We build automation to order, one machine at a time, for moulding shops. Several customers with large injection presses still lift parts out by hand, and we need a top-entry traverse take-out robot for them.

1. Sixty a year, each set up for one customer's press.
2. It stands on the fixed platen, which has eight M20 holes in its top: two rows 520 mm apart across the press, four holes a row at 120 mm pitch, the first 50 mm behind the platen's mould face. The pattern's centre lies 200 mm from the mould's centreline, away from the release side.
3. It takes parts off the moving mould half, 950 to 1,500 mm from the fixed platen's mould face and down to 1,150 mm below the platen's top. Each part is drawn straight off by 250 mm. The distance changes only with the mould.
4. It lays parts flat on a conveyor 700 mm below the platen's top, up to 2,500 mm from the mould's centreline. Aisles differ, so the outer end of travel must be limited on site, anywhere from 1,700 to 2,500 mm, in steps of 50 mm or less.
5. Payload is 15 kg with the tool, at the gripping face. The first tool handles flat mouldings up to 2.5 kg and 100 °C.
6. One part every 20 s, with the arm in the mould for 8 s at most.
7. The guides last five years at 4,000 hours a year.
8. At most 2,200 mm above the platen's top, 4,800 mm across the press, and 900 kg.
9. A stop must not drop the part. Loss of air or power must not let the arm come down.
10. The press needs steady signals for arm up, over the mould, and outside it.
11. The site has air at 0.6 MPa, and 200 V three-phase, 115 V and 24 V DC.

# The design

**Where the load hangs**

The part comes off the moving half, so the arm hangs well out from the fixed platen. I take x along the beam, y along the press and z up from the platen. Arm, column, slide and payload come to about 82 kg. At full reach they hang 1.63 m from the beam's centre, which is 1.3 kN m, and the frame that carries them adds about 0.5 kN m. All that travels weighs about 200 kg.

A gantry with a second leg would carry this easily, but the leg would stand in the customer's aisle. I choose a beam on one pedestal over the platen. The mould then lies beside the pedestal's centre, where the beam hardly moves. The sag comes at the release end, where a few millimetres do no harm. An open section would twist too much, so the beam is a 180 x 180 x 8 tube, 4,300 long. With the carriage 2.5 m beyond the top plate it sags FL³/3EI = 2,000 N × 2,530³ / (3 × 210,000 × 27.2 million) = 1.9 mm, and it twists 1.4 mrad under 1.8 kN m.

Two size 30 rails lie 120 apart on the beam, with three long blocks each. The overhang puts 1,800 / 0.12 / 3 = 5.0 kN on a block, and weight adds 0.3 kN. If 47 kN is the 50 km rating, life is 50 × (47/5.3)³, some 35,000 km. With an allowance for starts I count on 25,000 km.

**Traverse and its movable end**

Release points differ, so this axis needs any position. An air cylinder gives only its ends, and a belt over 3 m needs a pulley at each beam end. I use a servo with a brake on a 5:1 gearbox, and a 30-tooth module 2 pinion on a rack. The motor's 4.8 N m gives 4.8 × 5 / 0.030 = 800 N, or 750 N after losses. That moves 200 kg at 3.75 m/s², so 760 mm/s is reached in 0.2 s.

The outer stop is a saddle that slides along the beam. A pin drops through its foot into one of 35 holes at 40 mm steps and takes the blow; three screws only remove the play. The foot carries a keel that trips the limit switch 50 before the hard stop, so the switch point moves with the stop and no wiring changes. An overrun at peak force brings ½ × 200 × 0.76² + 2,250 × 0.025 = 114 J, and the shock absorber takes 136 J.

**Reach by hand, kick by air**

A powered axis over the whole reach would work only at mould changes. I split the motion: an anchor is clamped by hand anywhere along 880 mm, and a 40 x 320 air cylinder makes the kick from there. It pushes with 754 N. On the return, the slide brings ½ × 82 × 0.5² + 633 × 0.015 = 20 J onto a 22 J shock absorber. That is close, so the return must stay throttled to 500 mm/s.

The slide runs on two steel tubes with 220 clear between them, and its cheeks pass 2 from the near one and 22 from the far one. The far tube is 100 wide because the cable chain lies beside its rail; the near one is 50. Together they sag about 0.7 mm under the slide at full reach.

**1,600 down under a low roof**

The guides on the slide end 1,090 above the platen. A single arm with 1,600 of stroke would stand 2,690 high when raised, and 2,200 is allowed. So the arm telescopes: a column moves 800 and a belt doubles it. One run of the belt is clamped to the slide and the other to the arm.

The 63 mm cylinder then feels the column once and the arm twice: (28 + 2 × 33) × 9.81 = 920 N, against 1,680 N on its rod side. At full force the arm accelerates at 9.5 m/s², which asks 33 × (9.8 + 9.5) = 640 N of the belt. With 630 N of preload in each run, the tight one sees about 950 N. Ten teeth at each clamped end should hold about 1,180 N. Going down, the stop meets about 90 J with a 136 J shock absorber.

A sprung pin slips under a catch on the raised column when air fails. Lower down, a pilot-operated check valve holds the cylinder.

**Wrist and tool**

The cups face the mould for picking and the floor for release, so the wrist turns 90°. A 63 x 70 cylinder works on a lever whose effective arm is 35 at both ends: 1,870 × 0.035 = 65 N m. The payload needs 15 × 9.81 × 0.183 = 27 N m at rest, and 15 × (9.8 + 9.5) × 0.183 = 53 N m when the lift starts up at full force. Two silicone cups of 40 mm and 66 N each would hold 132 × 0.5 / 2 = 33 N in friction with a factor of two, about 3 kg at rest. But drawn up at 9.5 m/s², 2.5 kg asks 2.5 × (9.8 + 9.5) = 48 N. So the cups are 50 mm: at the same vacuum each pulls 66 × (50 / 40)² = 103 N, and the two hold 206 × 0.5 / 2 = 51.5 N. The lift's flow controls are set so that this light tool starts no harder. The tube ends at the last cup in an elbow, because a tee's loose branch for another cup would hang about 250 below the cups. A heavier moulding takes a larger tool on the same plate.

**Made sixty times a year**

That volume doesn't pay for casting tools, so pieces are sawn, laser-cut, milled or turned. The beam, pedestal and tubes are S235. What the air cylinders move is mostly aluminium. Rail pads and rack ledge are welded to the beam first and ground afterwards, so weld distortion is ground away. Guide plate and cheeks are reamed together for their dowels and stay a set, as do column head and stop bracket. Two shims beside the arm's blocks are ground to the measured gap. The rack has 7.5 holes for M6 screws, so its mesh is set on the beam.

**Lines, assembly and service**

Four cable chains follow traverse, kick, column and arm. The valves ride on the slide, which keeps most air lines short; one board on the carriage gathers fifteen switches. Pedestal and beam come first, then the carriage with its drive, then the kick frame. Column, arm and lift cylinder are built as one unit on the bench and lowered onto the kick blocks; wrist and tool follow. With the cover off, a key reaches the belt clamps through holes in the column and the arm, so the belt can be changed in place.

**Check against the brief**

- Volume: the processes above suit sixty a year, but the hours that each robot takes are still to be worked out.
- Mounting: met, eight 22 mm holes on the given pattern.
- Picking: met for distance and draw, to be tested for height. With a full kick the cups reach 828 to 1,708 from the platen's face and 1,292 below its top. The kick is 320. Only the full stroke down ends on a stop; higher up, the valve must halt the column, on a reed switch whose place for each mould has yet to be worked out.
- Release: met, 2,840 from the mould's centreline at the limit switch. The limit can be set from 1,480 to 2,840 in 40 mm steps.
- Conveyor height: to be tested. The drop switch answers with the cup lips 605 below the platen's top, which leaves 95 for stopping and the part's depth.
- Payload: met in the drives, by the sums above. The 2.5 kg grip has 51.5 N for the 48 N on the way up, and is to be tested on real surfaces. Parts at 100 °C are met by the cups' silicone, which stands about 200 °C.
- Cycle: to be tested. I estimate 6.5 s in the mould and 16 s in all.
- Guide life: not shown yet. The traverse needs 18,000 km, and I estimate 25,000; the smaller guides of kick, column and arm are not worked out, and must be, from their makers' ratings, before release.
- Size: met, about 1,950 high of 2,200 and 4,311 across of 4,800, with a screw head. Mass is estimated at 820 kg of 900: pedestal 300, beam and what is fixed to it 335, and 185 that travels, without payload. That is near the limit, so it stays open until the first robot is weighed.
- Stop: to be tested. The vacuum stays on, but the cups must also hold the part through a sudden stop at full speed. If the mains fail, the pump stops, and with no store the part could fall at once. So a 1 l tank with a non-return valve stands in the pump's line, and the vacuum valve passes at rest, without current or air. The 52 kPa of vacuum may sink by half before 2.5 kg at rest loses its factor of two, which lets in 1 × 52 × 0.5 / 101 = 0.26 l of air. How long a real part then hangs is to be tested before the first robot is handed over.
- Arm coming down: met for lost air and power with the column up, on the 12 mm pin. As the trapped air leaks, the column settles on it with 920 N, 8 from its guide: 920 × 8 / 170 = 43 N/mm², and C45 yields above 300. Lower down the check valve traps the air, and how far the column creeps is to be tested. It isn't met for a broken belt, because pin and valve hold only the column. A switch that sees the arm's own flag reports it, but too late. No robot may leave our works until a second sprung pin holds the raised arm itself, and a switch on the belt keeps that pin in after a break. The model has neither yet: still to be worked out are where the pin and its catch fit between slide and wrist, its valve and lines, and how the switch feels a slack belt. Lower down a break still drops the arm, so it must be propped before anyone reaches beneath it.
- Signals: met for the two zones, by cams on the beam that pass 2 from switches of 4 mm range. One covers the arm up to 630 from the mould's centreline, and three cover it from 650 outward. Arm up is to be tested: the flag stands 1.5 from a switch of 2 mm range, so little sway is allowed before the signal flickers. Only 0.81 × 2 = 1.6 of that range is assured, so a switch of longer range must be fitted first.
- Services: met with the supplies listed: air at 0.6 MPa for the cylinders, 200 V for the servo, 115 V for pump and lamp, 24 V for valves, switches and brake. The cabinet with the PLC and the servo drive stands beside the press and is not part of this design.

design.py (build123d, millimetres) builds the pieces and their assembly, and ends with product, the parts list, where each made piece names the folder of its shop programs. Its other words: bodies: what moves as one, the first standing still; joins: how the copies of a body hold; joints: a tree, each at 0 in the pose drawn; stops: copies that meet at the end of a range; loops: pins that close a linkage; couples: gears, screws, belts and cables; cables: drawn only; order: each copy with the way it comes from, and how far; show: about six seconds of the product at work; stands: false if it is held, hung or bolted down; mounted: what a wall, door or bench holds; slings: cloth or cord fast to two bodies; part_of: the larger machine; yearly: how many are made in a year; spec: the ratings, loads, sizes and flows of such a product; drives: what moves each axis; tools: tool points with their payload; unit: two parts of one bought reducer or screw; tolerances: datums, sizes and fits that matter, by piece. Part 1 of 5:

FILE: design.py
"""Traverse take-out robot for an injection moulding press: servo traverse, air kick, telescopic air arm, flip wrist."""

import math
from collections import namedtuple
from functools import cache

from build123d import *


UP, DOWN, LEFT, RIGHT, FRONT, BACK = (0, 0, 1), (0, 0, -1), (-1, 0, 0), (1, 0, 0), (0, -1, 0), (0, 1, 0)
SIDES = (-1, 1)

# ISO metric screws: pitch, clearance hole, counterbore, head across, head height, key
Metric = namedtuple("Metric", "pitch hole counterbore head height key")
METRIC = {3: Metric(0.5, 3.4, 6.5, 5.5, 3, 2.5), 4: Metric(0.7, 4.5, 8, 7, 4, 3), 5: Metric(0.8, 5.5, 10, 8.5, 5, 4),
          6: Metric(1, 6.6, 11, 10, 6, 5), 8: Metric(1.25, 9, 15, 13, 8, 6), 10: Metric(1.5, 11, 18, 16, 10, 8),
          12: Metric(1.75, 13.5, 20, 18, 12, 10), 14: Metric(2, 15.5, 24, 21, 14, 12), 16: Metric(2, 17.5, 26, 24, 16, 14),
          20: Metric(2.5, 22, 33, 30, 20, 17)}
G_HALF, G_THREE_EIGHTHS, G_QUARTER, G_EIGHTH = 20.96, 16.66, 13.16, 9.73  # ISO 228 pipe threads
LEAD_IN = 0.5
EDGE_BREAK, SHEET_BREAK, HOLE_BREAK = 0.5, 0.3, 0.4  # on pieces too large to tumble: plate and tube, thin sheet, open holes
GRIND, SEAT = 0.5, 1  # taken off a face by the grinder; depth of a milled rail seat

# Low profile rail guides: size 30 with long blocks, and size 20
Guide = namedtuple("Guide", "width height pitch screw grip top block_w block_l steel_l holes along depth")
BIG = Guide(width=28, height=26, pitch=80, screw=8, grip=14, top=42, block_w=60, block_l=120, steel_l=93, holes=40, along=60, depth=10)
SMALL = Guide(width=20, height=15.5, pitch=60, screw=5, grip=7, top=28, block_w=42, block_l=66, steel_l=47, holes=32, along=32, depth=7)
SEAT_ROOM, SEAT_R = 2, 6  # beside a size 20 rail, on the side that has no shoulder

TRAVERSE_HOME, TRAVERSE_OUT = -1640, 1360  # the hard stops
OVERRUN = 50  # the limit switch trips so far before each
TRAVERSE_PICK, ZONE_EDGE, ZONE_GAP = TRAVERSE_HOME + 2 * OVERRUN, -900, 20  # the zone over the mould ends at this edge
STOP_GAP = 120  # from the carriage to the saddle stop's shock absorber
REACH_OUT, REACH_IN, BUFFER_GAP = 665, 215, 3  # a whole kick fits at every setting
KICK_STROKE, LIFT_STROKE, LOCK_STROKE, FLIP = 320, 800, 15, 90
PAYLOAD = 15  # kg on the tool plate; the two cups fitted lift 2.5 kg, and a heavier moulding takes a larger tool

# Pedestal
PEDESTAL_X = 680
FOOT_L, FOOT_Y, FOOT_T = 600, (-20, 440), 25
PLATEN_BOLTS = (520, (30, 150, 270, 390))  # eight M20 into the press's fixed platen
UPRIGHT_GAP, UPRIGHT_T, UPRIGHT_DEPTH, UPRIGHT_TOP, UPRIGHT_KNEE = 340, 35, 420, 320, 445
UPRIGHT_HOLE_AT, UPRIGHT_HOLE_D = (34, 300), 10
WEB_Y, WEB_T = 204, 15
TOP_L, TOP_DEPTH, TOP_T, TOP_R = 1060, 350, 35, 2
BOLT_STEPS, BOLT_Y = (-420, -300, -60, 60, 300, 420), (27, 153)

# Beam
BEAM_L, BEAM, BEAM_R, BEAM_Z = 4300, 180, 12, 600
BEAM_WALL = 8
BEAM_TOP = BEAM_Z + BEAM
RAIL_L, RAIL_Y = 4140, (30, 150)
PAD_W, PAD_T = 30 - GRIND, 4 - GRIND
RAIL_Z = BEAM_TOP + PAD_T
NUT_BAR, NUT_BAR_SCREW_X = (1130, 30, 16), (200, 1040)  # flush with the beam's end
LEDGE_L, LEDGE_W, LEDGE_H = 3400, 28, 30 - GRIND
MODULE, PINION_TEETH, RACK_TEETH, BACKLASH = 2, 30, 498, 0.15
RACK_X, RACK_Y, RACK_SIDE = 660, 191, 24  # so far back that a key passes the motor to the middle block's screws
RACK_L = RACK_TEETH * math.pi * MODULE
RACK_PITCH_Y = RACK_Y + RACK_SIDE - MODULE
RACK_SCREW_Y, RACK_SCREW_PITCH, RACK_HOLE = RACK_Y + 8, 125, 7.5
HOME_X, HOME_Y, HOME_Z, HOME_ROD_D = (5, 40), 56, 832, 36
HOME_POST_W, HOME_POST_H = 84, 80
STOP_X, STOP_T, STOP_Z = 2755, 30, (RAIL_Z + BIG.height, 846)
STOP_SHOCK_Y, STOP_SPARE_Y, STOP_SHOCK_Z = 76, 36, 828
STOP_PLAY, LEG_ROOM, WELD_ROOM = 0.2, 1.5, 9  # between the rails, on the rolled tube, and round the ledge's weld
STOP_CLAMP_Z, STOP_HOLE_Z, STOP_HOLE_D = (678, 754), 769, 6
REAR_CLAMP_Y, REAR_CLAMP_Z = 250, sum(STOP_CLAMP_Z) / 2
STOP_BAR_Y, STOP_LEG_Y, STOP_LEG_NOSE, STOP_LEG_Z = (-122, 274), (-25, -LEG_ROOM), -146, (646, 690)
STOP_FOOT_X, STOP_FOOT_W, KEEL_W, NUT_ROOM = (2735, 2935), RAIL_Y[1] - RAIL_Y[0] - BIG.width - STOP_PLAY, 20, (20, 3)
STOP_PIN_AT, STOP_PIN_D, STOP_PIN_L, STOP_PIN_KNOB, STOP_STEP = (2900, BEAM / 2), 12, 42, (25, 20), 40
END_STOP, END_STOP_X, END_STOP_Y = (56, 32, 25), STOP_FOOT_X[1] + TRAVERSE_OUT - STOP_GAP, BEAM / 2
SHOCK_D, SHOCK_PITCH, SHOCK_L, SHOCK_NUT, HOME_SHOCK_OUT = 25, 1.5, 140, (32, 8), 80

# Four switches on the carriage read three lanes of cams between the rails
OUTSIDE_Y, LIMIT_Y, MOULD_Y = 70, BEAM / 2, 110
ZONE_SWITCH_X, LIMIT_X = 2350, 2590
CAM_W, CAM_H, CAM_GAP, CAM_L, CAM_HOLES, DOG_L, DOG_HOLES = 16, 10, 2, 750, (-340, 0, 340), 60, (-20, 20)
CAM_TOP = BEAM_TOP + CAM_H
DOG_X = LIMIT_X + TRAVERSE_HOME + OVERRUN - DOG_L / 2
CAMS = [(ZONE_SWITCH_X + ZONE_EDGE - CAM_L / 2, MOULD_Y), *[(ZONE_SWITCH_X + ZONE_EDGE + ZONE_GAP + (k + 0.5) * CAM_L, OUTSIDE_Y) for k in range(3)]]
SWITCHES = ((DOG_X - DOG_L / 2 - TRAVERSE_PICK, LIMIT_Y), (ZONE_SWITCH_X, MOULD_Y), (ZONE_SWITCH_X, OUTSIDE_Y), (LIMIT_X, LIMIT_Y))  # home first

# Under and behind the beam
TRAY_X, TRAY_Y, TRAY_H, TRAY_T = (440, 2320), (200, 352), 50, 2
SERVICE_X, SERVICE_Y, SERVICE_T, SERVICE_H, SERVICE_R = (2030, 2810), 415, 6, 70, 8
SERVICE_Z, SERVICE_WAY_D, SERVICE_WAYS = BEAM_Z - SERVICE_T, 32, ((2440, 380), (2567, 328))  # for the pump's lines and the air line
PUMP_AT, PUMP_D = (2200, 305, 496), 156
TANK_AT, TANK_D, TANK_L, TANK_PORT_X = (2269, 455, 516), 84, 200, 111  # in the line of the pump's hose
TANK_FOOT_X, TANK_FOOT_Y, TANK_FOOT_T = (2275, 2335), (387, 417), 5
SOCKET_X, SOCKET_Y, PLUG_Z = (2400, 2520), 312, SERVICE_Z - 88
SOCKET, SOCKET_HOLES, SOCKET_WINDOW = (43, 73), (32, 83), (35, 60)  # heavy-duty connector, size 10B
SOCKET_GLAND_Y, SOCKET_GLAND_Z, EARTH_AT = 18, 28, (2355, 385, BEAM_Z)
FILTER_AT, FILTER_PITCH, FILTER_PORT_X, FILTER_PORT_Z = (2687, 312, SERVICE_Z), 84, 96, -60
DUMP_AT, DUMP_BODY, DUMP_FOOT_T, DUMP_HOLES, DUMP_PORT_X, DUMP_PORT_Z = (2700, 340, BEAM_Z), (70, 60, 80), 5, 84, 50, 40
LAMP_PINS = 12.7  # G13 cap
LAMP_AT, LAMP_L, LAMP_W, LAMP_BOX_H, LAMP_DROP = (2482, 63, BEAM_Z), 1236, 110, 33, 96
LAMP_TUBE_D, LAMP_TUBE_Y, LAMP_TUBE_Z = 38, 27, -70

# Carriage and traverse drive
CARRIAGE_X, CARRIAGE_Y, CARRIAGE_T = (2160, 2608), (-90, 360), 20 - GRIND
HOME_ROD_L, HOME_ROD_TAPS = CARRIAGE_X[0] + TRAVERSE_HOME - HOME_SHOCK_OUT - HOME_X[1], (28, 65)
BLOCK_TOP, BLOCK_SEAT = RAIL_Z + BIG.top, 3
CARRIAGE_Z = BLOCK_TOP - BLOCK_SEAT
DECK = CARRIAGE_Z + CARRIAGE_T
BLOCK_X, RISER_X = (2225, 2384, 2543), 2268
BLOCK_SEATS = [(RAIL_Y[0] - BIG.block_w / 2 - 1, RAIL_Y[0] + BIG.block_w / 2), (RAIL_Y[1] - BIG.block_w / 2 - 1, RAIL_Y[1] + BIG.block_w / 2 + 1)]
WIRE_BRACKET, WIRE_BRACKET_AT, WIRE_BRACKET_HOLES, WIRE_TIE_X = (78, 24, 6), (2572, 30), (2580, 2597), 2638
PINION_X, PINION_Y = 2365, RACK_PITCH_Y + MODULE * PINION_TEETH / 2
PINION_Z, PINION_FACE, PINION_HUB, PINION_H, PINION_FILLET = BEAM_TOP - 1, 26, 50, 41, 0.8
GEAR_RATIO, GEAR_FRAME, GEAR_H, GEAR_SPIGOT, GEAR_SHAFT, GEAR_HOLES = 5, 115, 158, 110, 32, 92
HUB_SCREW_X, HUB_SLIT, HUB_SCREW_Z, SET_SCREW_Z = 17, 1.5, 127, 33.5
KEY, KEY_SEAT, KEYWAY, KEYWAY_R = (10, 8, 32), 5, 3.3, 0.5  # DIN 6885
KEY_Z, SHAFT_END_Z, GEAR_FLANGE_T = PINION_Z + 4, PINION_Z - 0.1, 22
END_WASHER = (13, 37, 3)  # ISO 7093
MOTOR_FRAME, MOTOR_H, MOTOR_SHAFT, MOTOR_HOLES = 130, 195, 22, 102.5
MOTOR_Z = DECK + GEAR_H
SWITCH_D, SWITCH_L, SHORT_SWITCH_L, SWITCH_GAP = 8, 60, 35, 1.5
BOARD_POST_H, HOOD_POST_H = 10, 50
BOARD_AT, BOARD_SIZE, BOARD_HOLES = (2522, 262, DECK + BOARD_POST_H), (136, 104, 1.6), (126, 94)
HEADER_X, HEADER_Y = (-34, 10, 45), -36
HOOD_T, HOOD_R, HOOD_POSTS = 1.5, 1.5, 122
HOOD, GLAND_D, HOOD_GLANDS = (156, 144, HOOD_POST_H + HOOD_T), 16, [(x, 26) for x in (-45, -15, 45)]

# Kick frame
TUBE_H, TUBE_R = 100, 8
TUBE_WALL, CAP_T = 6, 10
ACCESS_D = 16  # for the crosspieces' screws
CLAMP_BAR, NEAR_SCREW_Y, TAIL_MITRE = (34, 130, 10), (-10, 35, 80), 45
FAR_X, FAR_Y = (2190, 2290), (-1628, 250)
NEAR_X, NEAR_Y = (2510, 2560), (-1640, 12)
TUBE_TOP, TUBE_MID = DECK + TUBE_H, DECK + TUBE_H / 2
KICK_RAIL_Z, TAIL_Y = TUBE_TOP - SEAT, NEAR_Y[1] + TUBE_H * math.tan(math.radians(TAIL_MITRE))
TUBE_SCREW_Z = (TUBE_MID - 25, TUBE_MID + 25)
TIP_CROSS_Y, TIP_TONGUE_X, ROOT_CROSS_Y = -1607, 2255, (CARRIAGE_Y[0], -60)
END_X, END_T, END_H, END_SCREW_X = (2245, 2565), 25, 110, (2275, 2535)
KICK_RAIL_X, KICK_RAIL_Y, KICK_BLOCK_Y = (2262, 2535), (-1612, -68), (-580, -420)
KICK_SEATS = [(x - SMALL.width / 2 - SEAT_ROOM, x + SMALL.width / 2 + room) for x, room in zip(KICK_RAIL_X, (SEAT_ROOM, 0))]
BUFFER_X, BUFFER_BLOCK, BUFFER_D, BUFFER_H, BUFFER_STUD = 2505, (48, 17, 43), 20, 15, 15
BUFFER_BLOCK_X, BUFFER_BLOCK_Y, BUFFER_SCREW_X = 2490, NEAR_Y[0] + BUFFER_BLOCK[1] / 2, (2475, 2490)  # the end plate backs it
LINE_TIE_Y = (-100, -350, -600, -820)
ANCHOR_STOP = (34, 20, 14)

# Kick slide; u is measured along x from the arm's centre line
ARM_X = 2410
SADDLE_Y, SADDLE_T, SADDLE_FAR_X, SADDLE_NEAR_X = (-620, -375), 13, 2188, 2574
SADDLE_Z = KICK_RAIL_Z + SMALL.top
SADDLE_TOP = SADDLE_Z + SADDLE_T
BUFFER_AT = (BUFFER_X, SADDLE_Y[0] - REACH_OUT - KICK_STROKE - BUFFER_GAP - BUFFER_H, SADDLE_TOP - 6)
CHEEK_U, CHEEK_T, CHEEK_Y, CHEEK_Z, CHEEK_R = 86, 12, (-577, -410), 750, 30
CHEEK_SCREW_Y, CHEEK_SCREW_Z, CHEEK_DOWEL_Z = -420, (872, 902, 932), (850, 955)
ARM_SWITCH_Y, ARM_SWITCH_Z, FLAG_Y, FLAG_Z = -526, 785, (-540, -514), (640, 800)
GUIDE_Z, GUIDE_BLOCK_Z, STOP_WAY = (820, 1090), (875, 1050), (54.5, 14)
GUARD_L, GUARD_H, GUARD_Z = 70, 22, 826
SHELF_T, SHELF_Y, SLEEVE_D, SLEEVE_WALL = 25, (-465, -352), 30, 2
LIFT_Y, LIFT_BORE, LIFT_CAP, LIFT_HOLES, LIFT_SPIGOT = -393, 63, 75, 56.5, 45  # ISO 15552
LIFT_L = LIFT_STROKE + 121
CHECK_AT, CHECK_PORTS = (ARM_X, LIFT_Y + LIFT_CAP / 2, GUIDE_Z[0] + 20), (22, 30)
KICK_X, KICK_Z, KICK_BORE, KICK_CAP, KICK_NOSE = 2542, 1007, 40, 48, 32
KICK_L = KICK_STROKE + 88
KICK_MOUNT_X, KICK_MOUNT_Y, MOUNT_HORN_X, MOUNT_HORN_TOP = (2497, SADDLE_NEAR_X), (-396, -380), (2514, 2538), 1050
MOUNT_FOOT_X, MOUNT_FOOT_Y, TAB_R, MOUNT_SCREWS = 2515, -345, 8, ((2506, -388), (2565, -388), (2506, -354))
KICK_MOUNT_TOP = SADDLE_TOP + 52
ANCHOR_X, ANCHOR_Y, ANCHOR_FACE, ANCHOR_HORN_X, ANCHOR_STEPS = (2505, 2562), (-330, -280), -310, 2540, (990, 1024, 1051)
SOLE_Y, SOLE_TOP = (-350, -240), 967
REACH_PIN_AT, REACH_PIN_D, REACH_GROOVE, REACH_GROOVE_R = (2519, -305), 6, (8, 3), 3.5
REACH_GROOVE_Y = (REACH_PIN_AT[1] - REACH_OUT - REACH_PIN_D / 2, REACH_PIN_AT[1] + REACH_IN + REACH_PIN_D)
JAW_T, JAW_TOP, JAW_HEEL = 16, 983, 7
STOP_BOLT_X, STOP_BOLT_Z, STOP_BOLT_L = 2533, SADDLE_TOP - 5, 180
KICK_SHOCK_X, KICK_SHOCK_Z, KICK_SHOCK_D, KICK_SHOCK_L = 2525, 1039, 14, 115
STRIKER_L, STRIKER_HEAD, STRIKER_Y = 100, 6.4, KICK_MOUNT_Y[1] + 6  # follows the stop bolt when the kick is shortened
KICK_COUPLING_L, LIFT_COUPLING_L = 45, 125
POST_U, POST_Y, POST_D, POST_H, POST_TURN = 97, -426, 20, 278, 38
POST_HEAD_H, POST_NECK = 24, (16, 8)
POST_SCREW_D, POST_TAP = 6, 17  # the post is aimed at the stop rod, then clamped by a screw from below
LOCK_Y, LOCK_Z, LOCK_U, LOCK_BODY = -560, SADDLE_TOP + 18, (-166, -112), (40, 36)
LOCK_GUIDE_U, LOCK_PIN_D, LOCK_PIN_OUT, LOCK_BUSH_D, LOCK_PLAY = (-111, -CHEEK_U), 12, 39, 14, 0.06
CATCH_T, CATCH_W, CATCH_Z, CATCH_LAND, CATCH_RAMP = 11, 40, LOCK_Z + LOCK_PIN_D / 2 + 2, 20, (10, 45)
VALVES_X, VALVES_Y = (2200, 2310), (-500, -385)

# Column, the middle stage
COLUMN_Z, COLUMN_FRONT, COLUMN_BACK = (675, 1895), -604, -473
CHANNEL_U, CHANNEL_FRONT, CHANNEL_WALL, CHANNEL_Z = 63, -523, 8, 712
SIDE_T, SIDE_BACK, SIDE_HEEL_Y, SIDE_HEEL_Z, COVER_T = 8, -508, -467, 785, 1.5
COLUMN_U = CHANNEL_U + SIDE_T
COLUMN_SCREW_Z = [1845 - 160 * k for k in range(7)]
COLUMN_RAIL_U, COLUMN_RAIL_Z = 33, (715, 1890)
GUIDE_Y = (COLUMN_BACK + SMALL.top, CHEEK_Y[1])
HEAD_T, HEAD_FRONT, BRACKET_T = 12, -577, 28
HEAD_TOP = COLUMN_Z[1] + HEAD_T
BRACKET_U, BRACKET_Y, BRACKET_R = (42, 84), (-541, -433), 14
BRACKET_SWITCH_R = 19  # the corner that passes the post's switch stays out of its range
ROD_PLATE_W, ROD_PLATE_BACK, TONGUE_W, TONGUE_FRONT = 156, -418, 56, -464
STOP_ROD_U, STOP_ROD_Y, STOP_ROD_D, STOP_COLLAR, STOP_ROD_Z, STOP_ROD_TAP = 70, -447, 20, (26, 75), 1635, 21
STOP_ROD_SEAT = 5
ROD_PLATE_T, TONGUE_T = 30, 28
ROD_PLATE_Z = COLUMN_Z[0] - ROD_PLATE_T
PULLEY_Y, PULLEY_Z, PULLEY_TEETH, PULLEY_W, AXLE_D = -489, (770, 1845), 20, 22, 12
TENSION_PITCH, BEARING = 60, (12, 24, 6)  # 6901
AXLE_END_PLAY = 0.4  # between the side plates
CIRCLIP_GROOVE, CIRCLIP_GROOVE_W, CIRCLIP_T, CIRCLIP_B = 11.5, 1.1, 1, 1.8  # DIN 471 12 x 1
CIRCLIP_GAP, CIRCLIP_LUG, CIRCLIP_WIDE, CIRCLIP_HOLE = 3.3, 3.3, 3.4, 1.7  # its lugs: gap, height, width, plier holes
BELT_PITCH, BELT_W, BELT_BACK, BELT_TOOTH = 10, 16, 1, 2.5  # AT10
BELT_TOOTH_SIDES = (2.5, 3.67)  # half a tooth at its tip and at its foot
CLAMP_GROOVE, CLAMP_FLANK = (5, BELT_TOOTH + 0.1), 30  # width at the floor and depth; degrees
BELT_R = PULLEY_TEETH * BELT_PITCH / (2 * math.pi)
BELT_CLAMP_W, BELT_CLAMP_T = 38, 10
BELT_CLAMP_L, BELT_CLAMP_Z = (100, 200), (960, 1708)  # on the slide, on the arm
BELT_CHANGE_LIFT = 750  # with the cover off, a key reaches both belt clamps at this stroke
SLIDE_PAD_T, ARM_PAD_T = 11.2, 5.2

# Arm, the last stage
ARM_Y, ARM_W, ARM_DEPTH, ARM_WALL, ARM_Z = -552, 70, 50, 6, (552, 1820)
ARM_RAIL_Z, ARM_BLOCK_Z, ARM_WAY_Z, ARM_WAY_D = (660, 1700), (707, 815), 590, 25
ARM_RAIL_U = ARM_W / 2 - SEAT
ARM_SEAT_Y, ARM_SEAT_Z = (ARM_Y - SMALL.width / 2 - SEAT_ROOM, ARM_Y + SMALL.width / 2), (ARM_RAIL_Z[0] - SEAT_R, ARM_RAIL_Z[1] + SEAT_R)
SHIM_T = CHANNEL_U - ARM_RAIL_U - SMALL.top
PLUG_H, PLUG_PLAY, PLUG_SLOT, PLUG_LIP, PLUG_LEAD_IN = 78, 0.4, (28, 32), 3, 1
PLUG_W, PLUG_DEPTH = ARM_W - 2 * ARM_WALL - PLUG_PLAY, ARM_DEPTH - 2 * ARM_WALL - PLUG_PLAY
ARM_FRONT, ARM_BACK = ARM_Y - ARM_DEPTH / 2, ARM_Y + ARM_DEPTH / 2

# Wrist and flap
WRIST_U, WRIST_T, WRIST_Y, WRIST_TOP, KEEPER_T = 65, 12, (-580, -526), 600, 6
WRIST_SCREW_Z, WRIST_SCREW_PITCH = 597, 40
WRIST_FRONT_Z, VACUUM_Z, SWITCH_BRACKET_TOP = (380, 624, 666), 504, 745
PIVOT_Y, PIVOT_Z, PIVOT_D, LEVER, LEVER_PIN_D = -560, 352, 16, 35, 12
PIN_PLAY, BUSH_PRESS, PIVOT_TAP = 0.04, 0.04, 12
CLIP_GROOVE, CLIP_T, GROOVE_W = 9, 1.1, 1.15  # DIN 6799 9
PIN_Y, PIN_Z = PIVOT_Y + LEVER, PIVOT_Z + LEVER
WRIST_BORE, WRIST_BARREL, TRUNNION_Z, TRUNNION_U, TRUNNION_PITCH, TRUNNION_SCREW_U = 63, 77, 526, (42, 62), 28, (24, 46)
KEEPER_SCREW_Y, KEEPER_SCREW_Z = (-570, -552), 405
WRIST_TIE, WRIST_TIE_TAP = (32, 22), 7.7
TIE_AT, REED_U, REED_APART = (ARM_X + 8, PIN_Y + WRIST_BARREL / 2, TRUNNION_Z - 43), -20, 40
KNUCKLE_U, PIVOT_BUSH_D, TRUNNION_BUSH_D = (41.8, 61.8), 22, 18
TOOL_PLATE_U, TOOL_PLATE_Y, TOOL_PLATE_EAR, TOOL_PLATE_Z = 85, (-583, -515), -498, (310, 322)

# Suction tool
SPINE_D, SPINE_Y, SPINE_Z, TOOL_WALL = 25, (-598, -275), 288, 2.5
CUP_TUBE_D, CUP_TUBE_X, CUP_TUBE_Y = 20, (2200, 2566), -485
SPARE_TUBE_X, SPARE_TUBE_Y = (2183, 2576), -366
CLAMP_WALL, CLAMP_EAR, CLAMP_WEB, SLIT = 4.5, 14, 3, 2
CUP_TUBE_Z = SPINE_Z - (SPINE_D + CUP_TUBE_D) / 2 - CLAMP_WEB
SPARE_TUBE_Z = SPINE_Z - SPINE_D - CLAMP_WEB
HOLDER_W, HOLDER_Y = 50, (-585, -525)
CUP_X, CUP_D, CUP_H, STEM_D, STEM_Z = (2270, 2511), 50, 34, 18, (203, 300)
CUP_Y = CUP_TUBE_Y - (CUP_TUBE_D + STEM_D) / 2 - 12
CUP_LIP_Z = STEM_Z[0] - CUP_H

# Cable chains: width, height, pitch, bend radius
CHAIN_WALL = 1.4
TRAVERSE_CHAIN, TRAVERSE_CHAIN_X, TRAVERSE_CHAIN_Y, TRAVERSE_LOOP_X = (72, 40, 62, 88), (2260, 2180), 312, 1240
TRAVERSE_CHAIN_Z = (BEAM_Z + TRAY_T + TRAVERSE_CHAIN[1] / 2, CARRIAGE_Z - TRAVERSE_CHAIN[1] / 2)
TRAVERSE_CHAIN_PATH = [(TRAVERSE_CHAIN_X[0], TRAVERSE_CHAIN_Z[0]), *[(TRAVERSE_LOOP_X, z) for z in TRAVERSE_CHAIN_Z],
                       (TRAVERSE_CHAIN_X[1], TRAVERSE_CHAIN_Z[1])]
KICK_CHAIN, KICK_CHAIN_X, KICK_CHAIN_Y = (44, 26, 44, 55), 2216, (-900, -594)
KICK_LOOP_Y, KICK_LOOP_Z = -1240, 1072
CHAIN_REBATE = (53, 3)  # width and depth, under the far saddle, which passes over the kick chain's lower run
KICK_CHAIN_Z = (TUBE_TOP + KICK_CHAIN[1] / 2, SADDLE_TOP + KICK_CHAIN[1] / 2 + 4)
# The upper run slopes down to a pivoting bracket, so that the chain bends one way only; at the farthest reach it needs 1010
KICK_CHAIN_PATH = [(KICK_CHAIN_Y[0], KICK_CHAIN_Z[0]), (KICK_LOOP_Y, KICK_CHAIN_Z[0]), (KICK_LOOP_Y, KICK_LOOP_Z), (-1090, KICK_LOOP_Z),
                   (KICK_CHAIN_Y[1], KICK_CHAIN_Z[1])]
# As the column goes down, the lift chain swings about its foot and lies out to the left in a flat U
LIFT_CHAIN, LIFT_CHAIN_X, LIFT_CHAIN_Y, LIFT_LOOP_Z = (46, 28, 50, 60), (2205, 2360), -540, 1935
LIFT_CHAIN_Z = HEAD_TOP + LIFT_CHAIN[1] / 2
LIFT_CHAIN_PATH = [(LIFT_CHAIN_X[0], SADDLE_TOP + 10), (LIFT_CHAIN_X[0], 1090), (2148, 1290), (1915, 1845), (2125, LIFT_LOOP_Z), (2255, LIFT_LOOP_Z),
                   (2300, LIFT_CHAIN_Z), (LIFT_CHAIN_X[1], LIFT_CHAIN_Z)]
ARM_CHAIN, ARM_CHAIN_U, ARM_CHAIN_Y = (22, 20, 30, 48), 50, (COLUMN_FRONT + ARM_FRONT) / 2  # hangs between cover and arm
ARM_LOOP_Z, ARM_CHAIN_Z, ARM_CHAIN_FOOT = 1296, 1780, 4.5
ARM_CHAIN_PATH = [(ARM_X + ARM_CHAIN_U, COLUMN_Z[1]), (ARM_X + ARM_CHAIN_U, ARM_LOOP_Z), (ARM_X - ARM_CHAIN_U, ARM_LOOP_Z),
                  (ARM_X - ARM_CHAIN_U, ARM_CHAIN_Z)]


def facing(way, points):
    """A place at each point, with its z along way."""
    return [Plane(origin=p, z_dir=way).location for p in points]


def both(u, points):
    """Places at (y, z) on both sides of the arm, facing outward."""
    return [p for s in SIDES for p in facing((s, 0, 0), [(ARM_X + s * u, y, z) for y, z in points])]


def middle(span):
    return (span[0] + span[1]) / 2


def size(span):
    return span[1] - span[0]


def around(centre, width):
    return centre - width / 2, centre + width / 2


def square(a, b, pitch):
    return [(p, q) for p in around(a, pitch) for q in around(b, pitch)]


def block_holes(g, x=0, y=0):
    return [(p, q) for p in around(x, g.along) for q in around(y, g.holes)]


def row(span, pitch, end=12):
    """Evenly pitched stations, centred on a span."""
    count = int((size(span) - 2 * end) // pitch)
    return [middle(span) + (k - count / 2) * pitch for k in range(count + 1)]


# Each set of screws: thread, length, what it clamps, and its places on the face that is tapped
Screws = namedtuple("Screws", "d length grip places standard", defaults=["ISO4762"])
SOCKET_BOLTS = [(x, y, SERVICE_Z) for at in SOCKET_X for x in around(at, SOCKET_HOLES[0]) for y in around(SOCKET_Y, SOCKET_HOLES[1])]
BOARD_POSTS = [(x, y) for x in around(BOARD_AT[0], BOARD_HOLES[0]) for y in around(BOARD_AT[1], BOARD_HOLES[1])]
BELT_CLAMP_HOLES = [[(u, v) for u in (-14, 14) for v in row(around(0, length), 4 * BELT_PITCH, BELT_PITCH)] for length in BELT_CLAMP_L]
SLIDE_CLAMP_Y, ARM_CLAMP_Y = PULLEY_Y + BELT_R - BELT_BACK, PULLEY_Y - BELT_R + BELT_BACK
SCREWS = {
    "Beam bolt": Screws(16, 60, TOP_T + BEAM_WALL, facing(DOWN, [(PEDESTAL_X + x, y, BEAM_Z + BEAM_WALL) for x in BOLT_STEPS for y in BOLT_Y])),
    "Nut bar screw": Screws(6, 20, BEAM_WALL, facing(DOWN, [(x, y, BEAM_Z + BEAM_WALL) for y in BOLT_Y for x in NUT_BAR_SCREW_X]), "ISO10642"),
    "Traverse rail screw": Screws(8, 25, BIG.grip,
                                  facing(UP, [(x, y, RAIL_Z) for y in RAIL_Y for x in row(around(BEAM_L / 2, RAIL_L), BIG.pitch)])),
    "Rack screw": Screws(6, 35, RACK_SIDE, facing(UP, [(x, RACK_SCREW_Y, BEAM_TOP) for x in row((RACK_X, RACK_X + RACK_L), RACK_SCREW_PITCH)]),
                         "ISO7380"),
    "Home post screw": Screws(8, 80, HOME_POST_H - 9, facing(UP, [(middle(HOME_X), y, BEAM_TOP) for y in around(HOME_Y, 58)])),
    "Home rod screw": Screws(16, 60, size(HOME_X), facing(LEFT, [(HOME_X[1], HOME_Y, HOME_Z)])),
    "End stop screw": Screws(8, 25, END_STOP[2] - 9, facing(UP, [(x, END_STOP_Y, BEAM_TOP) for x in around(END_STOP_X + END_STOP[0] / 2, 28)])),
    "Dog screw": Screws(5, 20, CAM_H, facing(UP, [*[(DOG_X + x, LIMIT_Y, BEAM_TOP) for x in DOG_HOLES],
                                                  *[(at + x, y, BEAM_TOP) for at, y in CAMS for x in CAM_HOLES]]), "ISO10642"),
    "Stop leg screw": Screws(10, 40, 19, facing(RIGHT, [(STOP_X + STOP_T, y, middle(STOP_Z)) for y in (-106, -50, 234, 260)])),
    "Service plate screw": Screws(8, 16, SERVICE_T, facing(BACK, [(x, BEAM, 648) for x in row(SERVICE_X, 240)])),
    "Tray screw": Screws(6, 8, TRAY_T, facing(UP, [(x, 225, BEAM_Z) for x in (560, 1120, 2080, 2300)]), "ISO7380"),
    "Pump screw": Screws(6, 12, 6, facing(DOWN, [(x, y, SERVICE_Z) for x in around(PUMP_AT[0] - 10, 100) for y in around(PUMP_AT[1], 184)])),
    "Tank screw": Screws(6, 10, TANK_FOOT_T, facing(DOWN, [(x, TANK_FOOT_Y[0] + 11, SERVICE_Z) for x in around(middle(TANK_FOOT_X), 36)])),
    "Filter screw": Screws(6, 10, 4, facing(DOWN, [(x, y, SERVICE_Z) for x in around(FILTER_AT[0], 140) for y in around(FILTER_AT[1], 92)])),
    "Dump valve screw": Screws(6, 10, DUMP_FOOT_T, facing(UP, [(DUMP_AT[0], y, BEAM_Z) for y in around(DUMP_AT[1], DUMP_HOLES)])),
    "Socket screw": Screws(4, 10, 4, facing(DOWN, SOCKET_BOLTS)),
    "Earth screw": Screws(6, 8, 1, facing(UP, [EARTH_AT]), "ISO7380"),
    "Lamp screw": Screws(6, 10, 1.5, facing(DOWN, [(x, LAMP_AT[1], BEAM_Z) for x in around(LAMP_AT[0], 900)])),
    "Guard screw": Screws(4, 10, 3, facing(DOWN, [(x, LAMP_AT[1], BEAM_Z - LAMP_DROP) for x in around(LAMP_AT[0], LAMP_L - 20)]), "ISO7380"),
    "Tray chain screw": Screws(6, 12, TRAY_T + 4, facing(UP, [(TRAVERSE_CHAIN_X[0] + 32, y, BEAM_Z) for y in around(TRAVERSE_CHAIN_Y, 40)])),
    "Carriage chain screw": Screws(6, 16, 4, facing(DOWN, [(TRAVERSE_CHAIN_X[1] + 32, y, CARRIAGE_Z) for y in around(TRAVERSE_CHAIN_Y, 40)])),
    "Carriage screw": Screws(8, 16, 8, facing(UP, [(x, y, BLOCK_TOP) for a in BLOCK_X for b in RAIL_Y for x, y in block_holes(BIG, a, b)])),
    "Wire bracket screw": Screws(5, 12, WIRE_BRACKET[2], facing(UP, [(x, WIRE_BRACKET_AT[1], DECK) for x in WIRE_BRACKET_HOLES])),
    "Gearbox screw": Screws(8, 35, CARRIAGE_T, facing(DOWN, [(x, y, DECK) for x, y in square(PINION_X, PINION_Y, GEAR_HOLES)])),
    "Pinion screw": Screws(12, 20, END_WASHER[2], facing(DOWN, [(PINION_X, PINION_Y, SHAFT_END_Z)])),
    "Hub screw": Screws(5, 20, 7.5, facing(FRONT, [(PINION_X + HUB_SCREW_X, PINION_Y + HUB_SLIT / 2, DECK + HUB_SCREW_Z)])),
    "Motor screw": Screws(8, 25, 12, facing(UP, [(x, y, MOTOR_Z) for x, y in square(PINION_X, PINION_Y, MOTOR_HOLES)])),
    "Far tube screw": Screws(10, 25, TUBE_WALL, facing(UP, [(x, y, DECK) for x in around(middle(FAR_X), 50) for y in (-35, 90, 220)])),
    "Near tube screw": Screws(10, 30, TUBE_WALL + CLAMP_BAR[2], facing(UP, [(middle(NEAR_X), y, DECK) for y in NEAR_SCREW_Y])),
    "Near cross screw": Screws(8, 25, TUBE_WALL, facing(RIGHT, [(NEAR_X[0], y, z) for y in (-1621, middle(ROOT_CROSS_Y)) for z in TUBE_SCREW_Z])),
    "Far cross screw": Screws(8, 25, TUBE_WALL, facing(LEFT, [(FAR_X[1], middle(ROOT_CROSS_Y), z) for z in TUBE_SCREW_Z])),
    "Near end screw": Screws(10, 25, 14, facing(FRONT, [(END_SCREW_X[1], NEAR_Y[0], z) for z in TUBE_SCREW_Z])),
    "Far end screw": Screws(10, 40, 14 + FAR_Y[0] - NEAR_Y[0], facing(FRONT, [(END_SCREW_X[0], FAR_Y[0], z) for z in TUBE_SCREW_Z])),
    "Kick rail screw": Screws(5, 16, SMALL.grip, facing(UP, [(x, y, KICK_RAIL_Z) for x in KICK_RAIL_X for y in row(KICK_RAIL_Y, SMALL.pitch)])),
    "Buffer block screw": Screws(6, 45, BUFFER_BLOCK[2] - 8, facing(UP, [(x, BUFFER_BLOCK_Y, TUBE_TOP) for x in BUFFER_SCREW_X])),
    "Anchor stop screw": Screws(5, 16, 8, facing(UP, [(x, ANCHOR_Y[1] + REACH_IN + ANCHOR_STOP[1] / 2, TUBE_TOP)
                                                      for x in around(KICK_RAIL_X[1], 18)])),
    "Board screw": Screws(3, 6, BOARD_SIZE[2], facing(UP, [(x, y, BOARD_AT[2]) for x, y in BOARD_POSTS])),
    "Hood screw": Screws(4, 8, HOOD_T, facing(UP, [(BOARD_AT[0], y, DECK + HOOD_POST_H) for y in around(BOARD_AT[1], HOOD_POSTS)]), "ISO7380"),
    "Frame chain screw": Screws(5, 10, 3, facing(UP, [(x, KICK_CHAIN_Y[0] + 22, TUBE_TOP) for x in around(KICK_CHAIN_X, 20)])),
    "Slide chain screw": Screws(5, 12, 3, facing(UP, [(x, KICK_CHAIN_Y[1] + 18, SADDLE_TOP) for x in around(KICK_CHAIN_X, 20)])),
    "Chain foot screw": Screws(5, 16, 8, facing(UP, [(LIFT_CHAIN_X[0] + 29, y, SADDLE_TOP) for y in around(LIFT_CHAIN_Y, 24)])),
    "Chain head screw": Screws(5, 12, 3, facing(UP, [(LIFT_CHAIN_X[1] + 19, y, HEAD_TOP) for y in around(LIFT_CHAIN_Y, 24)])),
    "Saddle screw": Screws(5, 12, 6, facing(UP, [(x, y, SADDLE_Z) for a in KICK_RAIL_X for b in KICK_BLOCK_Y for x, y in square(a, b, SMALL.holes)])),
    "Cheek top screw": Screws(6, 25, SADDLE_T, facing(UP, [(ARM_X + s * (CHEEK_U + 6), y, SADDLE_Z) for s in SIDES for y in (-530, -490, -450)])),
    "Post screw": Screws(POST_SCREW_D, 20, 6, facing(DOWN, [(ARM_X + POST_U, POST_Y, SADDLE_TOP)])),
    "Cheek screw": Screws(6, 20, 5.5, both(CHEEK_U, [(CHEEK_SCREW_Y, z) for z in CHEEK_SCREW_Z])),
    "Hose guard screw": Screws(6, 80, GUARD_L, facing(BACK, [(ARM_X + CHEEK_U + CHEEK_T / 2, CHEEK_Y[1], GUARD_Z)])),
    "Guide inner screw": Screws(5, 12, 7, facing(BACK, [(ARM_X + s * (COLUMN_RAIL_U - 16), GUIDE_Y[0], z) for s in SIDES for at in GUIDE_BLOCK_Z
                                                        for z in around(at, SMALL.holes)])),
    "Guide outer screw": Screws(5, 40, size(GUIDE_Y),
                                facing(BACK, [(ARM_X + s * (COLUMN_RAIL_U + 16), GUIDE_Y[0], z) for s in SIDES for at in GUIDE_BLOCK_Z
                                              for z in around(at, SMALL.holes)])),
    "Shelf screw": Screws(8, 40, SHELF_T, facing(DOWN, [(ARM_X + s * u, y, GUIDE_Z[0]) for s in SIDES
                                                        for u, y in ((46.5, middle(GUIDE_Y)), (72, CHEEK_SCREW_Y))])),
    "Lift cylinder screw": Screws(8, 40, SHELF_T, facing(DOWN, [(x, y, GUIDE_Z[0]) for x, y in square(ARM_X, LIFT_Y, LIFT_HOLES)])),
    "Kick mount screw": Screws(8, 65, KICK_MOUNT_TOP - SADDLE_TOP, facing(UP, [(x, y, SADDLE_TOP) for x, y in MOUNT_SCREWS])),
    "Jaw screw": Screws(8, 25, JAW_T - 8, facing(RIGHT, [(KICK_RAIL_X[1] + SMALL.width / 2, y, 965) for y in around(middle(ANCHOR_Y), 22)])),
    "Lock screw": Screws(5, 45, LOCK_BODY[1], facing(UP, [(ARM_X + LOCK_U[0] + 18, y, SADDLE_TOP) for y in around(LOCK_Y, 30)])),
    "Lock guide screw": Screws(6, 45, LOCK_BODY[1], facing(UP, [(ARM_X + LOCK_GUIDE_U[0] + 8, y, SADDLE_TOP) for y in around(LOCK_Y, 27)])),
    "Valve screw": Screws(5, 30, 20, facing(UP, [(x, y, SADDLE_TOP) for x in around(middle(VALVES_X), 96) for y in around(middle(VALVES_Y), 101)])),
    "Column rail screw": Screws(5, 16, SMALL.grip,
                                facing(BACK, [(ARM_X + s * COLUMN_RAIL_U, COLUMN_BACK, z) for s in SIDES for z in row(COLUMN_RAIL_Z, SMALL.pitch)])),
    "Side plate screw": Screws(5, 16, SIDE_T, both(CHANNEL_U, [(CHANNEL_FRONT + 8, z) for z in COLUMN_SCREW_Z])),
    "Arm block screw": Screws(5, 14, SHIM_T + SIDE_T, both(CHANNEL_U - SHIM_T, [p for z in ARM_BLOCK_Z for p in square(ARM_Y, z, SMALL.holes)])),
    "Foot block screw": Screws(10, 25, SIDE_T, both(CHANNEL_U, [(y, 692) for y in (-497, -478)])),
    "Foot web screw": Screws(5, 20, 10, facing(DOWN, [(ARM_X + u, COLUMN_BACK - CHANNEL_WALL / 2, CHANNEL_Z) for u in (-22, 0, 22)])),
    "Cover screw": Screws(4, 10, COVER_T, facing(FRONT, [(ARM_X + s * (CHANNEL_U + SIDE_T / 2), COLUMN_FRONT, z) for s in SIDES
                                                         for z in (*COLUMN_SCREW_Z, 800, 720)])),
    "Head screw": Screws(5, 20, 6, facing(UP, [(ARM_X + s * (CHANNEL_U - CHANNEL_WALL / 2), y, COLUMN_Z[1]) for s in SIDES
                                               for y in (-516, -504, -480)])),
    "Tension screw": Screws(5, 70, HEAD_TOP - PULLEY_Z[1] - AXLE_D / 2,
                            facing(UP, [(x, PULLEY_Y, PULLEY_Z[1] + AXLE_D / 2) for x in around(ARM_X, TENSION_PITCH)])),
    "Stop bracket screw": Screws(8, 30, 19, facing(UP, [(ARM_X + 60, y, HEAD_TOP) for y in (-528, -492)])),
    "Stop rod screw": Screws(10, 30, 12, facing(UP, [(ARM_X + STOP_ROD_U, STOP_ROD_Y, HEAD_TOP + STOP_ROD_SEAT)])),
    "Rod plate screw": Screws(8, 35, 21, facing(DOWN, [(ARM_X + u, -487, COLUMN_Z[0]) for u in (-33, -11, 11, 33)])),
    "Tongue screw": Screws(8, 35, 19, facing(DOWN, [(x, y, ROD_PLATE_Z) for x in around(ARM_X, 32) for y in (-451, -431)])),
    "Catch screw": Screws(6, 12, 4.5, facing(LEFT, [(ARM_X - COLUMN_U, y, CATCH_Z + CATCH_LAND / 2) for y in around(LOCK_Y, 24)])),
    "Head chain screw": Screws(4, 12, ARM_CHAIN_FOOT, facing(FRONT, [(ARM_X + u, HEAD_FRONT, HEAD_TOP - HEAD_T / 2) for u in (18, 32)])),
    "Arm chain screw": Screws(4, 10, ARM_CHAIN_FOOT, facing(FRONT, [(ARM_X - 25, ARM_FRONT, z) for z in around(ARM_CHAIN_Z - 5, 18)])),
    "Slide clamp screw": Screws(5, 35, GUIDE_Y[0] - SLIDE_CLAMP_Y + BELT_CLAMP_T,
                                facing(FRONT, [(ARM_X + u, GUIDE_Y[0], BELT_CLAMP_Z[0] + v) for u, v in BELT_CLAMP_HOLES[0]]), "ISO7380"),
    "Arm clamp screw": Screws(5, 25, ARM_CLAMP_Y - ARM_BACK + ARM_WALL,
                              facing(FRONT, [(ARM_X + u, ARM_CLAMP_Y, BELT_CLAMP_Z[1] + v) for u, v in BELT_CLAMP_HOLES[1]])),
    "Arm rail screw": Screws(5, 16, SMALL.grip, both(ARM_RAIL_U, [(ARM_Y, z) for z in row(ARM_RAIL_Z, SMALL.pitch)])),
    "Plug screw": Screws(5, 16, ARM_WALL, facing(FRONT, [(x, ARM_FRONT + ARM_WALL, WRIST_SCREW_Z) for x in around(ARM_X, WRIST_SCREW_PITCH)]),
                         "ISO10642"),
    "Wrist front screw": Screws(8, 30, WRIST_T + ARM_WALL,
                                facing(FRONT, [(x, ARM_FRONT + ARM_WALL, z) for x, z in square(ARM_X, WRIST_SCREW_Z, WRIST_SCREW_PITCH)])),
    "Wrist side screw": Screws(6, 60, WRIST_U + WRIST_T - ARM_W / 2 + ARM_WALL,
                               both(ARM_W / 2 - ARM_WALL, [(y, z) for y in around(ARM_Y, 16) for z in (564, 588)])),
    "Trunnion screw": Screws(6, 20, WRIST_T, facing(FRONT, [(ARM_X + s * u, ARM_FRONT, z) for s in SIDES for u in TRUNNION_SCREW_U
                                                            for z in around(TRUNNION_Z, TRUNNION_PITCH)])),
    "Wrist tie screw": Screws(5, 30, 23.5, facing(BACK, [(ARM_X + u, ARM_FRONT, KEEPER_SCREW_Z) for u in (-36, 0, 36)])),
    "Keeper screw": Screws(6, 30, WRIST_T + KEEPER_T, both(WRIST_U, [(y, KEEPER_SCREW_Z) for y in KEEPER_SCREW_Y])),
    "Pivot screw": Screws(6, 16, KEEPER_T, both(WRIST_U + WRIST_T, [(PIVOT_Y, PIVOT_Z)])),
    "Vacuum switch screw": Screws(5, 20, KEEPER_T + 4, facing(LEFT, [(ARM_X - WRIST_U - WRIST_T, middle(WRIST_Y), z) for z in around(VACUUM_Z, 62)])),
    "Knuckle screw": Screws(6, 16, 5.5, facing(DOWN, [(ARM_X + s * middle(KNUCKLE_U), y, TOOL_PLATE_Z[1]) for s in SIDES for y in (-571, -530)])),
    "Lug screw": Screws(5, 16, 6, facing(DOWN, [(ARM_X + s * (TOOL_PLATE_U - 7), y, TOOL_PLATE_Z[1]) for s in SIDES for y in (-519, -507)])),
    "Holder screw": Screws(6, 16, 5.5, facing(UP, [(x, y, TOOL_PLATE_Z[0]) for x, y in square(ARM_X, middle(HOLDER_Y), 36)])),
    "Holder pinch screw": Screws(5, 40, 18, facing(RIGHT, [(ARM_X - SLIT / 2, y, SPINE_Z - SPINE_D / 2 - CLAMP_EAR / 2)
                                                           for y in around(middle(HOLDER_Y), 32)])),
}

# Dowels, m6 and set with retaining compound, stand on a joint face: diameter, length, how deep they go under it, and where
Dowels = namedtuple("Dowels", "d length under places")
DOWELS = {"Beam dowel": Dowels(12, 28, 20, facing(UP, [(x, BEAM / 2, BEAM_Z) for x in around(PEDESTAL_X, 720)])),
          "Post dowel": Dowels(12, 28, BEAM_WALL, facing(UP, [(middle(HOME_X), HOME_Y, BEAM_TOP)])),
          "Frame dowel": Dowels(8, 20, 14, facing(UP, [(middle(FAR_X), -65, DECK), (middle(FAR_X), 200, DECK), (middle(NEAR_X), -74, DECK)])),
          "Reach pin": Dowels(REACH_PIN_D, 14, 9.5, facing(DOWN, [(*REACH_PIN_AT, TUBE_TOP + 2)])),
          "Cheek dowel": Dowels(8, 24, CHEEK_T, both(CHEEK_U, [(CHEEK_SCREW_Y, z) for z in CHEEK_DOWEL_Z])),
          "Bracket dowel": Dowels(6, 20, HEAD_T - 1, facing(UP, [(ARM_X + 49, y, HEAD_TOP) for y in (-514, -480)])),
          "Catch dowel": Dowels(8, 14, SIDE_T, facing(LEFT, [(ARM_X - COLUMN_U, LOCK_Y, CATCH_Z + CATCH_LAND)])),
          "Wrist dowel": Dowels(6, 20, 10, both(WRIST_U, [(middle(KEEPER_SCREW_Y), KEEPER_SCREW_Z)]))}

# Cross clamps: the first bore lies along y at the origin, the second along x below it
CrossClamp = namedtuple("CrossClamp", "first second apart places")

CLAMPS = {
    "Cup tube clamp": CrossClamp(SPINE_D, CUP_TUBE_D, SPINE_Z - CUP_TUBE_Z, [Pos(ARM_X, CUP_TUBE_Y, SPINE_Z)]),
    "Spare tube clamp": CrossClamp(SPINE_D, SPINE_D, SPINE_Z - SPARE_TUBE_Z, [Pos(ARM_X, SPARE_TUBE_Y, SPINE_Z)]),
    "Stem clamp": CrossClamp(STEM_D, CUP_TUBE_D, CUP_TUBE_Y - CUP_Y, [Pos(x, CUP_Y, CUP_TUBE_Z) * Rot(90, 0, 0) for x in CUP_X]),
}


def pinch_places(clamp):
    """The two pinch screws of a cross clamp, on the tapped side of each slit."""
    return (facing(RIGHT, [(-SLIT / 2, 0, (clamp.first + CLAMP_EAR) / 2)])
            + facing(FRONT, [(0, SLIT / 2, -clamp.apart - (clamp.second + CLAMP_EAR) / 2)]))


SCREWS["Pinch screw"] = Screws(5, 25, 12, [at * p for c in CLAMPS.values() for at in c.places for p in pinch_places(c)])

# Where the origin of a piece, or of one of its copies, lies in the robot
AT = {
    "Foot plate": (PEDESTAL_X, middle(FOOT_Y), 0),
    "Top plate": (PEDESTAL_X, TOP_DEPTH / 2, BEAM_Z - TOP_T),
    "Beam": (0, BEAM / 2, BEAM_Z + BEAM / 2),
    "Rail pad": (BEAM_L / 2, RAIL_Y[0], BEAM_TOP),
    "Nut bar": (0, BOLT_Y[0], BEAM_Z + BEAM_WALL),
    "Rack ledge": (RACK_X + LEDGE_L / 2, BEAM + LEDGE_W / 2, BEAM_TOP - LEDGE_H / 2),
    "Rack": (RACK_X, RACK_PITCH_Y, BEAM_TOP),
    "Switch dog": (DOG_X, LIMIT_Y, BEAM_TOP),
    "Zone cam": (*CAMS[0], BEAM_TOP),
    "Home post": (middle(HOME_X), HOME_Y, BEAM_TOP),
    "End stop": (END_STOP_X, END_STOP_Y, BEAM_TOP),
    "Stop bar": (STOP_X + STOP_T, 0, STOP_Z[0]),
    "Stop foot": (STOP_X + STOP_T, BEAM / 2, STOP_Z[0]),
    "Stop pin": (*STOP_PIN_AT, STOP_Z[0]),
    "Front stop leg": (STOP_X, 0, STOP_Z[0]),
    "Rear stop leg": (STOP_X, BEAM, STOP_Z[0]),
    "Tray": (TRAY_X[0], middle(TRAY_Y), BEAM_Z),
    "Service plate": (SERVICE_X[0], BEAM, SERVICE_Z),
    "Vacuum pump": PUMP_AT,
    "Vacuum tank": TANK_AT,
    "Air filter unit": FILTER_AT,
    "Dump valve": DUMP_AT,
    "Lamp housing": LAMP_AT,
    "Traverse chain": (TRAVERSE_CHAIN_X[0], TRAVERSE_CHAIN_Y, BEAM_Z + TRAY_T),
    "Carriage plate": (middle(CARRIAGE_X), middle(CARRIAGE_Y), CARRIAGE_Z),
    "Wire bracket": (*WIRE_BRACKET_AT, DECK),
    "Gearbox case": (PINION_X, PINION_Y, DECK),
    "Servo stator": (PINION_X, PINION_Y, MOTOR_Z),
    "Far tube": (middle(FAR_X), FAR_Y[0], TUBE_MID),
    "Near tube": (middle(NEAR_X), NEAR_Y[0], TUBE_MID),
    "Far tube cap": (middle(FAR_X), FAR_Y[0], TUBE_MID),
    "Near tube cap": (middle(NEAR_X), NEAR_Y[0], TUBE_MID),
    "Clamp bar": (middle(NEAR_X), NEAR_SCREW_Y[1], DECK + TUBE_WALL),
    "Root crosspiece": (FAR_X[1], middle(ROOT_CROSS_Y), TUBE_MID),
    "Tip crosspiece": (FAR_X[1], NEAR_Y[0], TUBE_MID),
    "End plate": (middle(END_X), NEAR_Y[0], TUBE_MID),
    "Buffer block": (BUFFER_BLOCK_X, BUFFER_BLOCK_Y, TUBE_TOP),
    "Anchor stop": (KICK_RAIL_X[1], ANCHOR_Y[1] + REACH_IN, TUBE_TOP),
    "Kick chain": (KICK_CHAIN_X, KICK_CHAIN_Y[0], TUBE_TOP),
    "Anchor": (KICK_RAIL_X[1], ANCHOR_Y[0], TUBE_TOP),
    "Anchor jaw": (KICK_RAIL_X[1] + SMALL.width / 2, ANCHOR_Y[0], TUBE_TOP),
    "Far saddle": (KICK_RAIL_X[0], middle(SADDLE_Y), SADDLE_Z),
    "Near saddle": (KICK_RAIL_X[1], middle(SADDLE_Y), SADDLE_Z),
    "Near cheek": (ARM_X + CHEEK_U, CHEEK_Y[1], SADDLE_Z),
    "Far cheek": (ARM_X - CHEEK_U, CHEEK_Y[1], SADDLE_Z),
    "Hose guard": (ARM_X + CHEEK_U + CHEEK_T / 2, CHEEK_Y[1], GUARD_Z),
    "Guide plate": (ARM_X, GUIDE_Y[0], GUIDE_Z[0]),
    "Cylinder shelf": (ARM_X, LIFT_Y, GUIDE_Z[0]),
    "Lift cylinder": (ARM_X, LIFT_Y, GUIDE_Z[0]),
    "Kick mount": (KICK_X, KICK_MOUNT_Y[0], KICK_Z),
    "Lock cylinder": (ARM_X + LOCK_U[1], LOCK_Y, LOCK_Z),
    "Lock guide": (ARM_X + LOCK_GUIDE_U[0], LOCK_Y, LOCK_Z),
    "Valve manifold": (middle(VALVES_X), middle(VALVES_Y), SADDLE_TOP),
    "Lift chain": (LIFT_CHAIN_X[0], LIFT_CHAIN_Y, SADDLE_TOP),
    "Column channel": (ARM_X, COLUMN_BACK, CHANNEL_Z),
    "Side plate": (ARM_X + CHANNEL_U, COLUMN_FRONT, COLUMN_Z[0]),
    "Column cover": (ARM_X, COLUMN_FRONT, COLUMN_Z[0]),
    "Column head": (ARM_X, COLUMN_BACK, COLUMN_Z[1]),
    "Stop bracket": (ARM_X + STOP_ROD_U, STOP_ROD_Y, HEAD_TOP),
    "Foot block": (ARM_X, SIDE_BACK, COLUMN_Z[0]),
    "Rod plate": (ARM_X, SIDE_BACK, ROD_PLATE_Z),
    "Rod tongue": (ARM_X, LIFT_Y, ROD_PLATE_Z),
    "Lock catch": (ARM_X - COLUMN_U, LOCK_Y, LOCK_Z),
    "Block shim": (ARM_X + CHANNEL_U - SHIM_T, ARM_Y, middle(ARM_BLOCK_Z)),
    "Arm chain": (ARM_X + ARM_CHAIN_U, ARM_CHAIN_Y, COLUMN_Z[1]),
    "Arm tube": (ARM_X, ARM_Y, ARM_Z[0]),
    "Arm plug": (ARM_X, ARM_FRONT + ARM_WALL, ARM_Z[0]),
    "Wrist front": (ARM_X, ARM_FRONT, WRIST_FRONT_Z[0]),
    "Wrist tie": (ARM_X, ARM_FRONT, KEEPER_SCREW_Z),
    "Wrist side": (ARM_X + WRIST_U, PIVOT_Y, PIVOT_Z),
    "Wrist spacer": (ARM_X + ARM_W / 2, ARM_Y, ARM_Z[0]),
    "Keeper plate": (ARM_X + WRIST_U + WRIST_T, PIVOT_Y, PIVOT_Z),
    "Trunnion bracket": (ARM_X + TRUNNION_U[0], PIN_Y, TRUNNION_Z),
    "Switch bracket": (ARM_X - WRIST_U - WRIST_T, middle(WRIST_Y), VACUUM_Z),
    "Vacuum switch": (ARM_X - WRIST_U - WRIST_T - KEEPER_T, middle(WRIST_Y), VACUUM_Z),
    "Knuckle": (ARM_X + middle(KNUCKLE_U), PIVOT_Y, PIVOT_Z),
    "Stop lug": (ARM_X + TOOL_PLATE_U - 7, WRIST_Y[1], TOOL_PLATE_Z[1]),
    "Tool plate": (ARM_X, PIVOT_Y, TOOL_PLATE_Z[0]),
    "Tube holder": (ARM_X, middle(HOLDER_Y), SPINE_Z),
}

ON, UNDER = (Align.CENTER, Align.CENTER, Align.MIN), (Align.CENTER, Align.CENTER, Align.MAX)
CUT = Mode.SUBTRACT


def datum(name):
    """Lets the features of a piece be given by the robot's sizes, while the piece is built round its own origin."""
    return Locations(-Vector(AT[name]))


def block(x, y, z, mode=Mode.ADD):
    """A block between three pairs of faces."""
    with Locations((middle(x), middle(y), middle(z))):
        Box(abs(size(x)), abs(size(y)), abs(size(z)), mode=mode)


def boss(way, points, d, length, mode=Mode.ADD):
    """Cylinders that stand on the points and run along way."""
    with Locations(*facing(way, points)):
        Cylinder(d / 2, length, align=ON, mode=mode)


def drill(way, points, d, depth, lead_in=0):
    """Holes into the face that looks along way."""
    with Locations(*facing(way, points)):
        Cylinder(d / 2, depth, align=UNDER, mode=CUT)
        if lead_in:
            Cone(d / 2, d / 2 + lead_in, lead_in, align=UNDER, mode=CUT)


def thread(places, d, depth, pitch=None, blind=True):
    """Tapped holes; a blind one is drilled three pitches deeper."""
    pitch = pitch or METRIC[d].pitch
    with Locations(*places):
        Cylinder(d / 2, depth, align=UNDER, mode=CUT)
        if blind:
            Cylinder(math.ceil((d - pitch) * 10 - 1e-6) / 20, depth + 3 * pitch, align=UNDER, mode=CUT)


def tap(*names, through=None):
    """The tapped holes of these sets of screws: blind, or through a wall so thick."""
    for s in map(SCREWS.get, names):
        thread(s.places, s.d, through or math.ceil(s.length - s.grip + 1.5 * METRIC[s.d].pitch), blind=not through)


def clear(*names, sunk=0, d=None):
    """Their clearance holes, with a counterbore or an access hole so long over the head."""
    for s in map(SCREWS.get, names):
        with Locations(*s.places):
            Cylinder(METRIC[s.d].hole / 2, s.grip, align=ON, mode=CUT)
            if sunk:
                with Locations((0, 0, s.grip)):
                    Cylinder((d or METRIC[s.d].counterbore) / 2, sunk, align=ON, mode=CUT)


def break_rims(name, height, d=None):
    """Breaks the rims of their counterbores or access holes, so high over the tapped face."""
    s = SCREWS[name]
    radius = (d or METRIC[s.d].counterbore) / 2
    with Locations(*s.places), Locations((0, 0, height)):
        Cone(radius, radius + HOLE_BREAK, HOLE_BREAK, align=UNDER, mode=CUT)


def countersink(name):
    """Their clearance holes, for the heads of ISO 10642."""
    s = SCREWS[name]
    with Locations(*s.places), Locations((0, 0, s.grip)):
        CounterSinkHole(METRIC[s.d].hole / 2, 1.12 * s.d, s.grip, 90)


def dowel_holes(name, over=None, shift=(0, 0, 0)):
    """Reamed holes for a set of dowels: under the joint face, or so far into what lies over it."""
    d = DOWELS[name]
    for face in map(Plane, d.places):
        drill(-face.z_dir if over else face.z_dir, [face.origin + shift], d.d, over or d.under + 2, LEAD_IN)


def draw_outline(corners):
    """A polygon; a third size rounds its corner."""
    with BuildSketch() as outline:
        Polygon(*[c[:2] for c in corners], align=None)
        for a, b, radius in (c for c in corners if len(c) == 3):
            fillet(outline.vertices().sort_by_distance((a, b, 0))[0], radius)
    return outline.sketch


def prism(axis, span, corners, mode=Mode.ADD):
    """An outline drawn along an axis. Corners are (y, z), (x, z) or (x, y)."""
    plane = {"x": Plane.YZ.offset(span[0]), "y": Plane.XZ.offset(-span[1]), "z": Plane.XY.offset(span[0])}[axis]
    with BuildPart() as body:
        with BuildSketch(plane):
            add(draw_outline(corners))
        extrude(amount=size(span), dir=plane.z_dir)
    add(body.part, mode=mode)


def oblong(a, b, radius):
    return [(a[0], b[0], radius), (a[1], b[0], radius), (a[1], b[1], radius), (a[0], b[1], radius)]


def box_tube(axis, span, a, b, wall, radius):
    prism(axis, span, oblong(a, b, radius))
    prism(axis, span, oblong((a[0] + wall, a[1] - wall), (b[0] + wall, b[1] - wall), radius - wall), CUT)
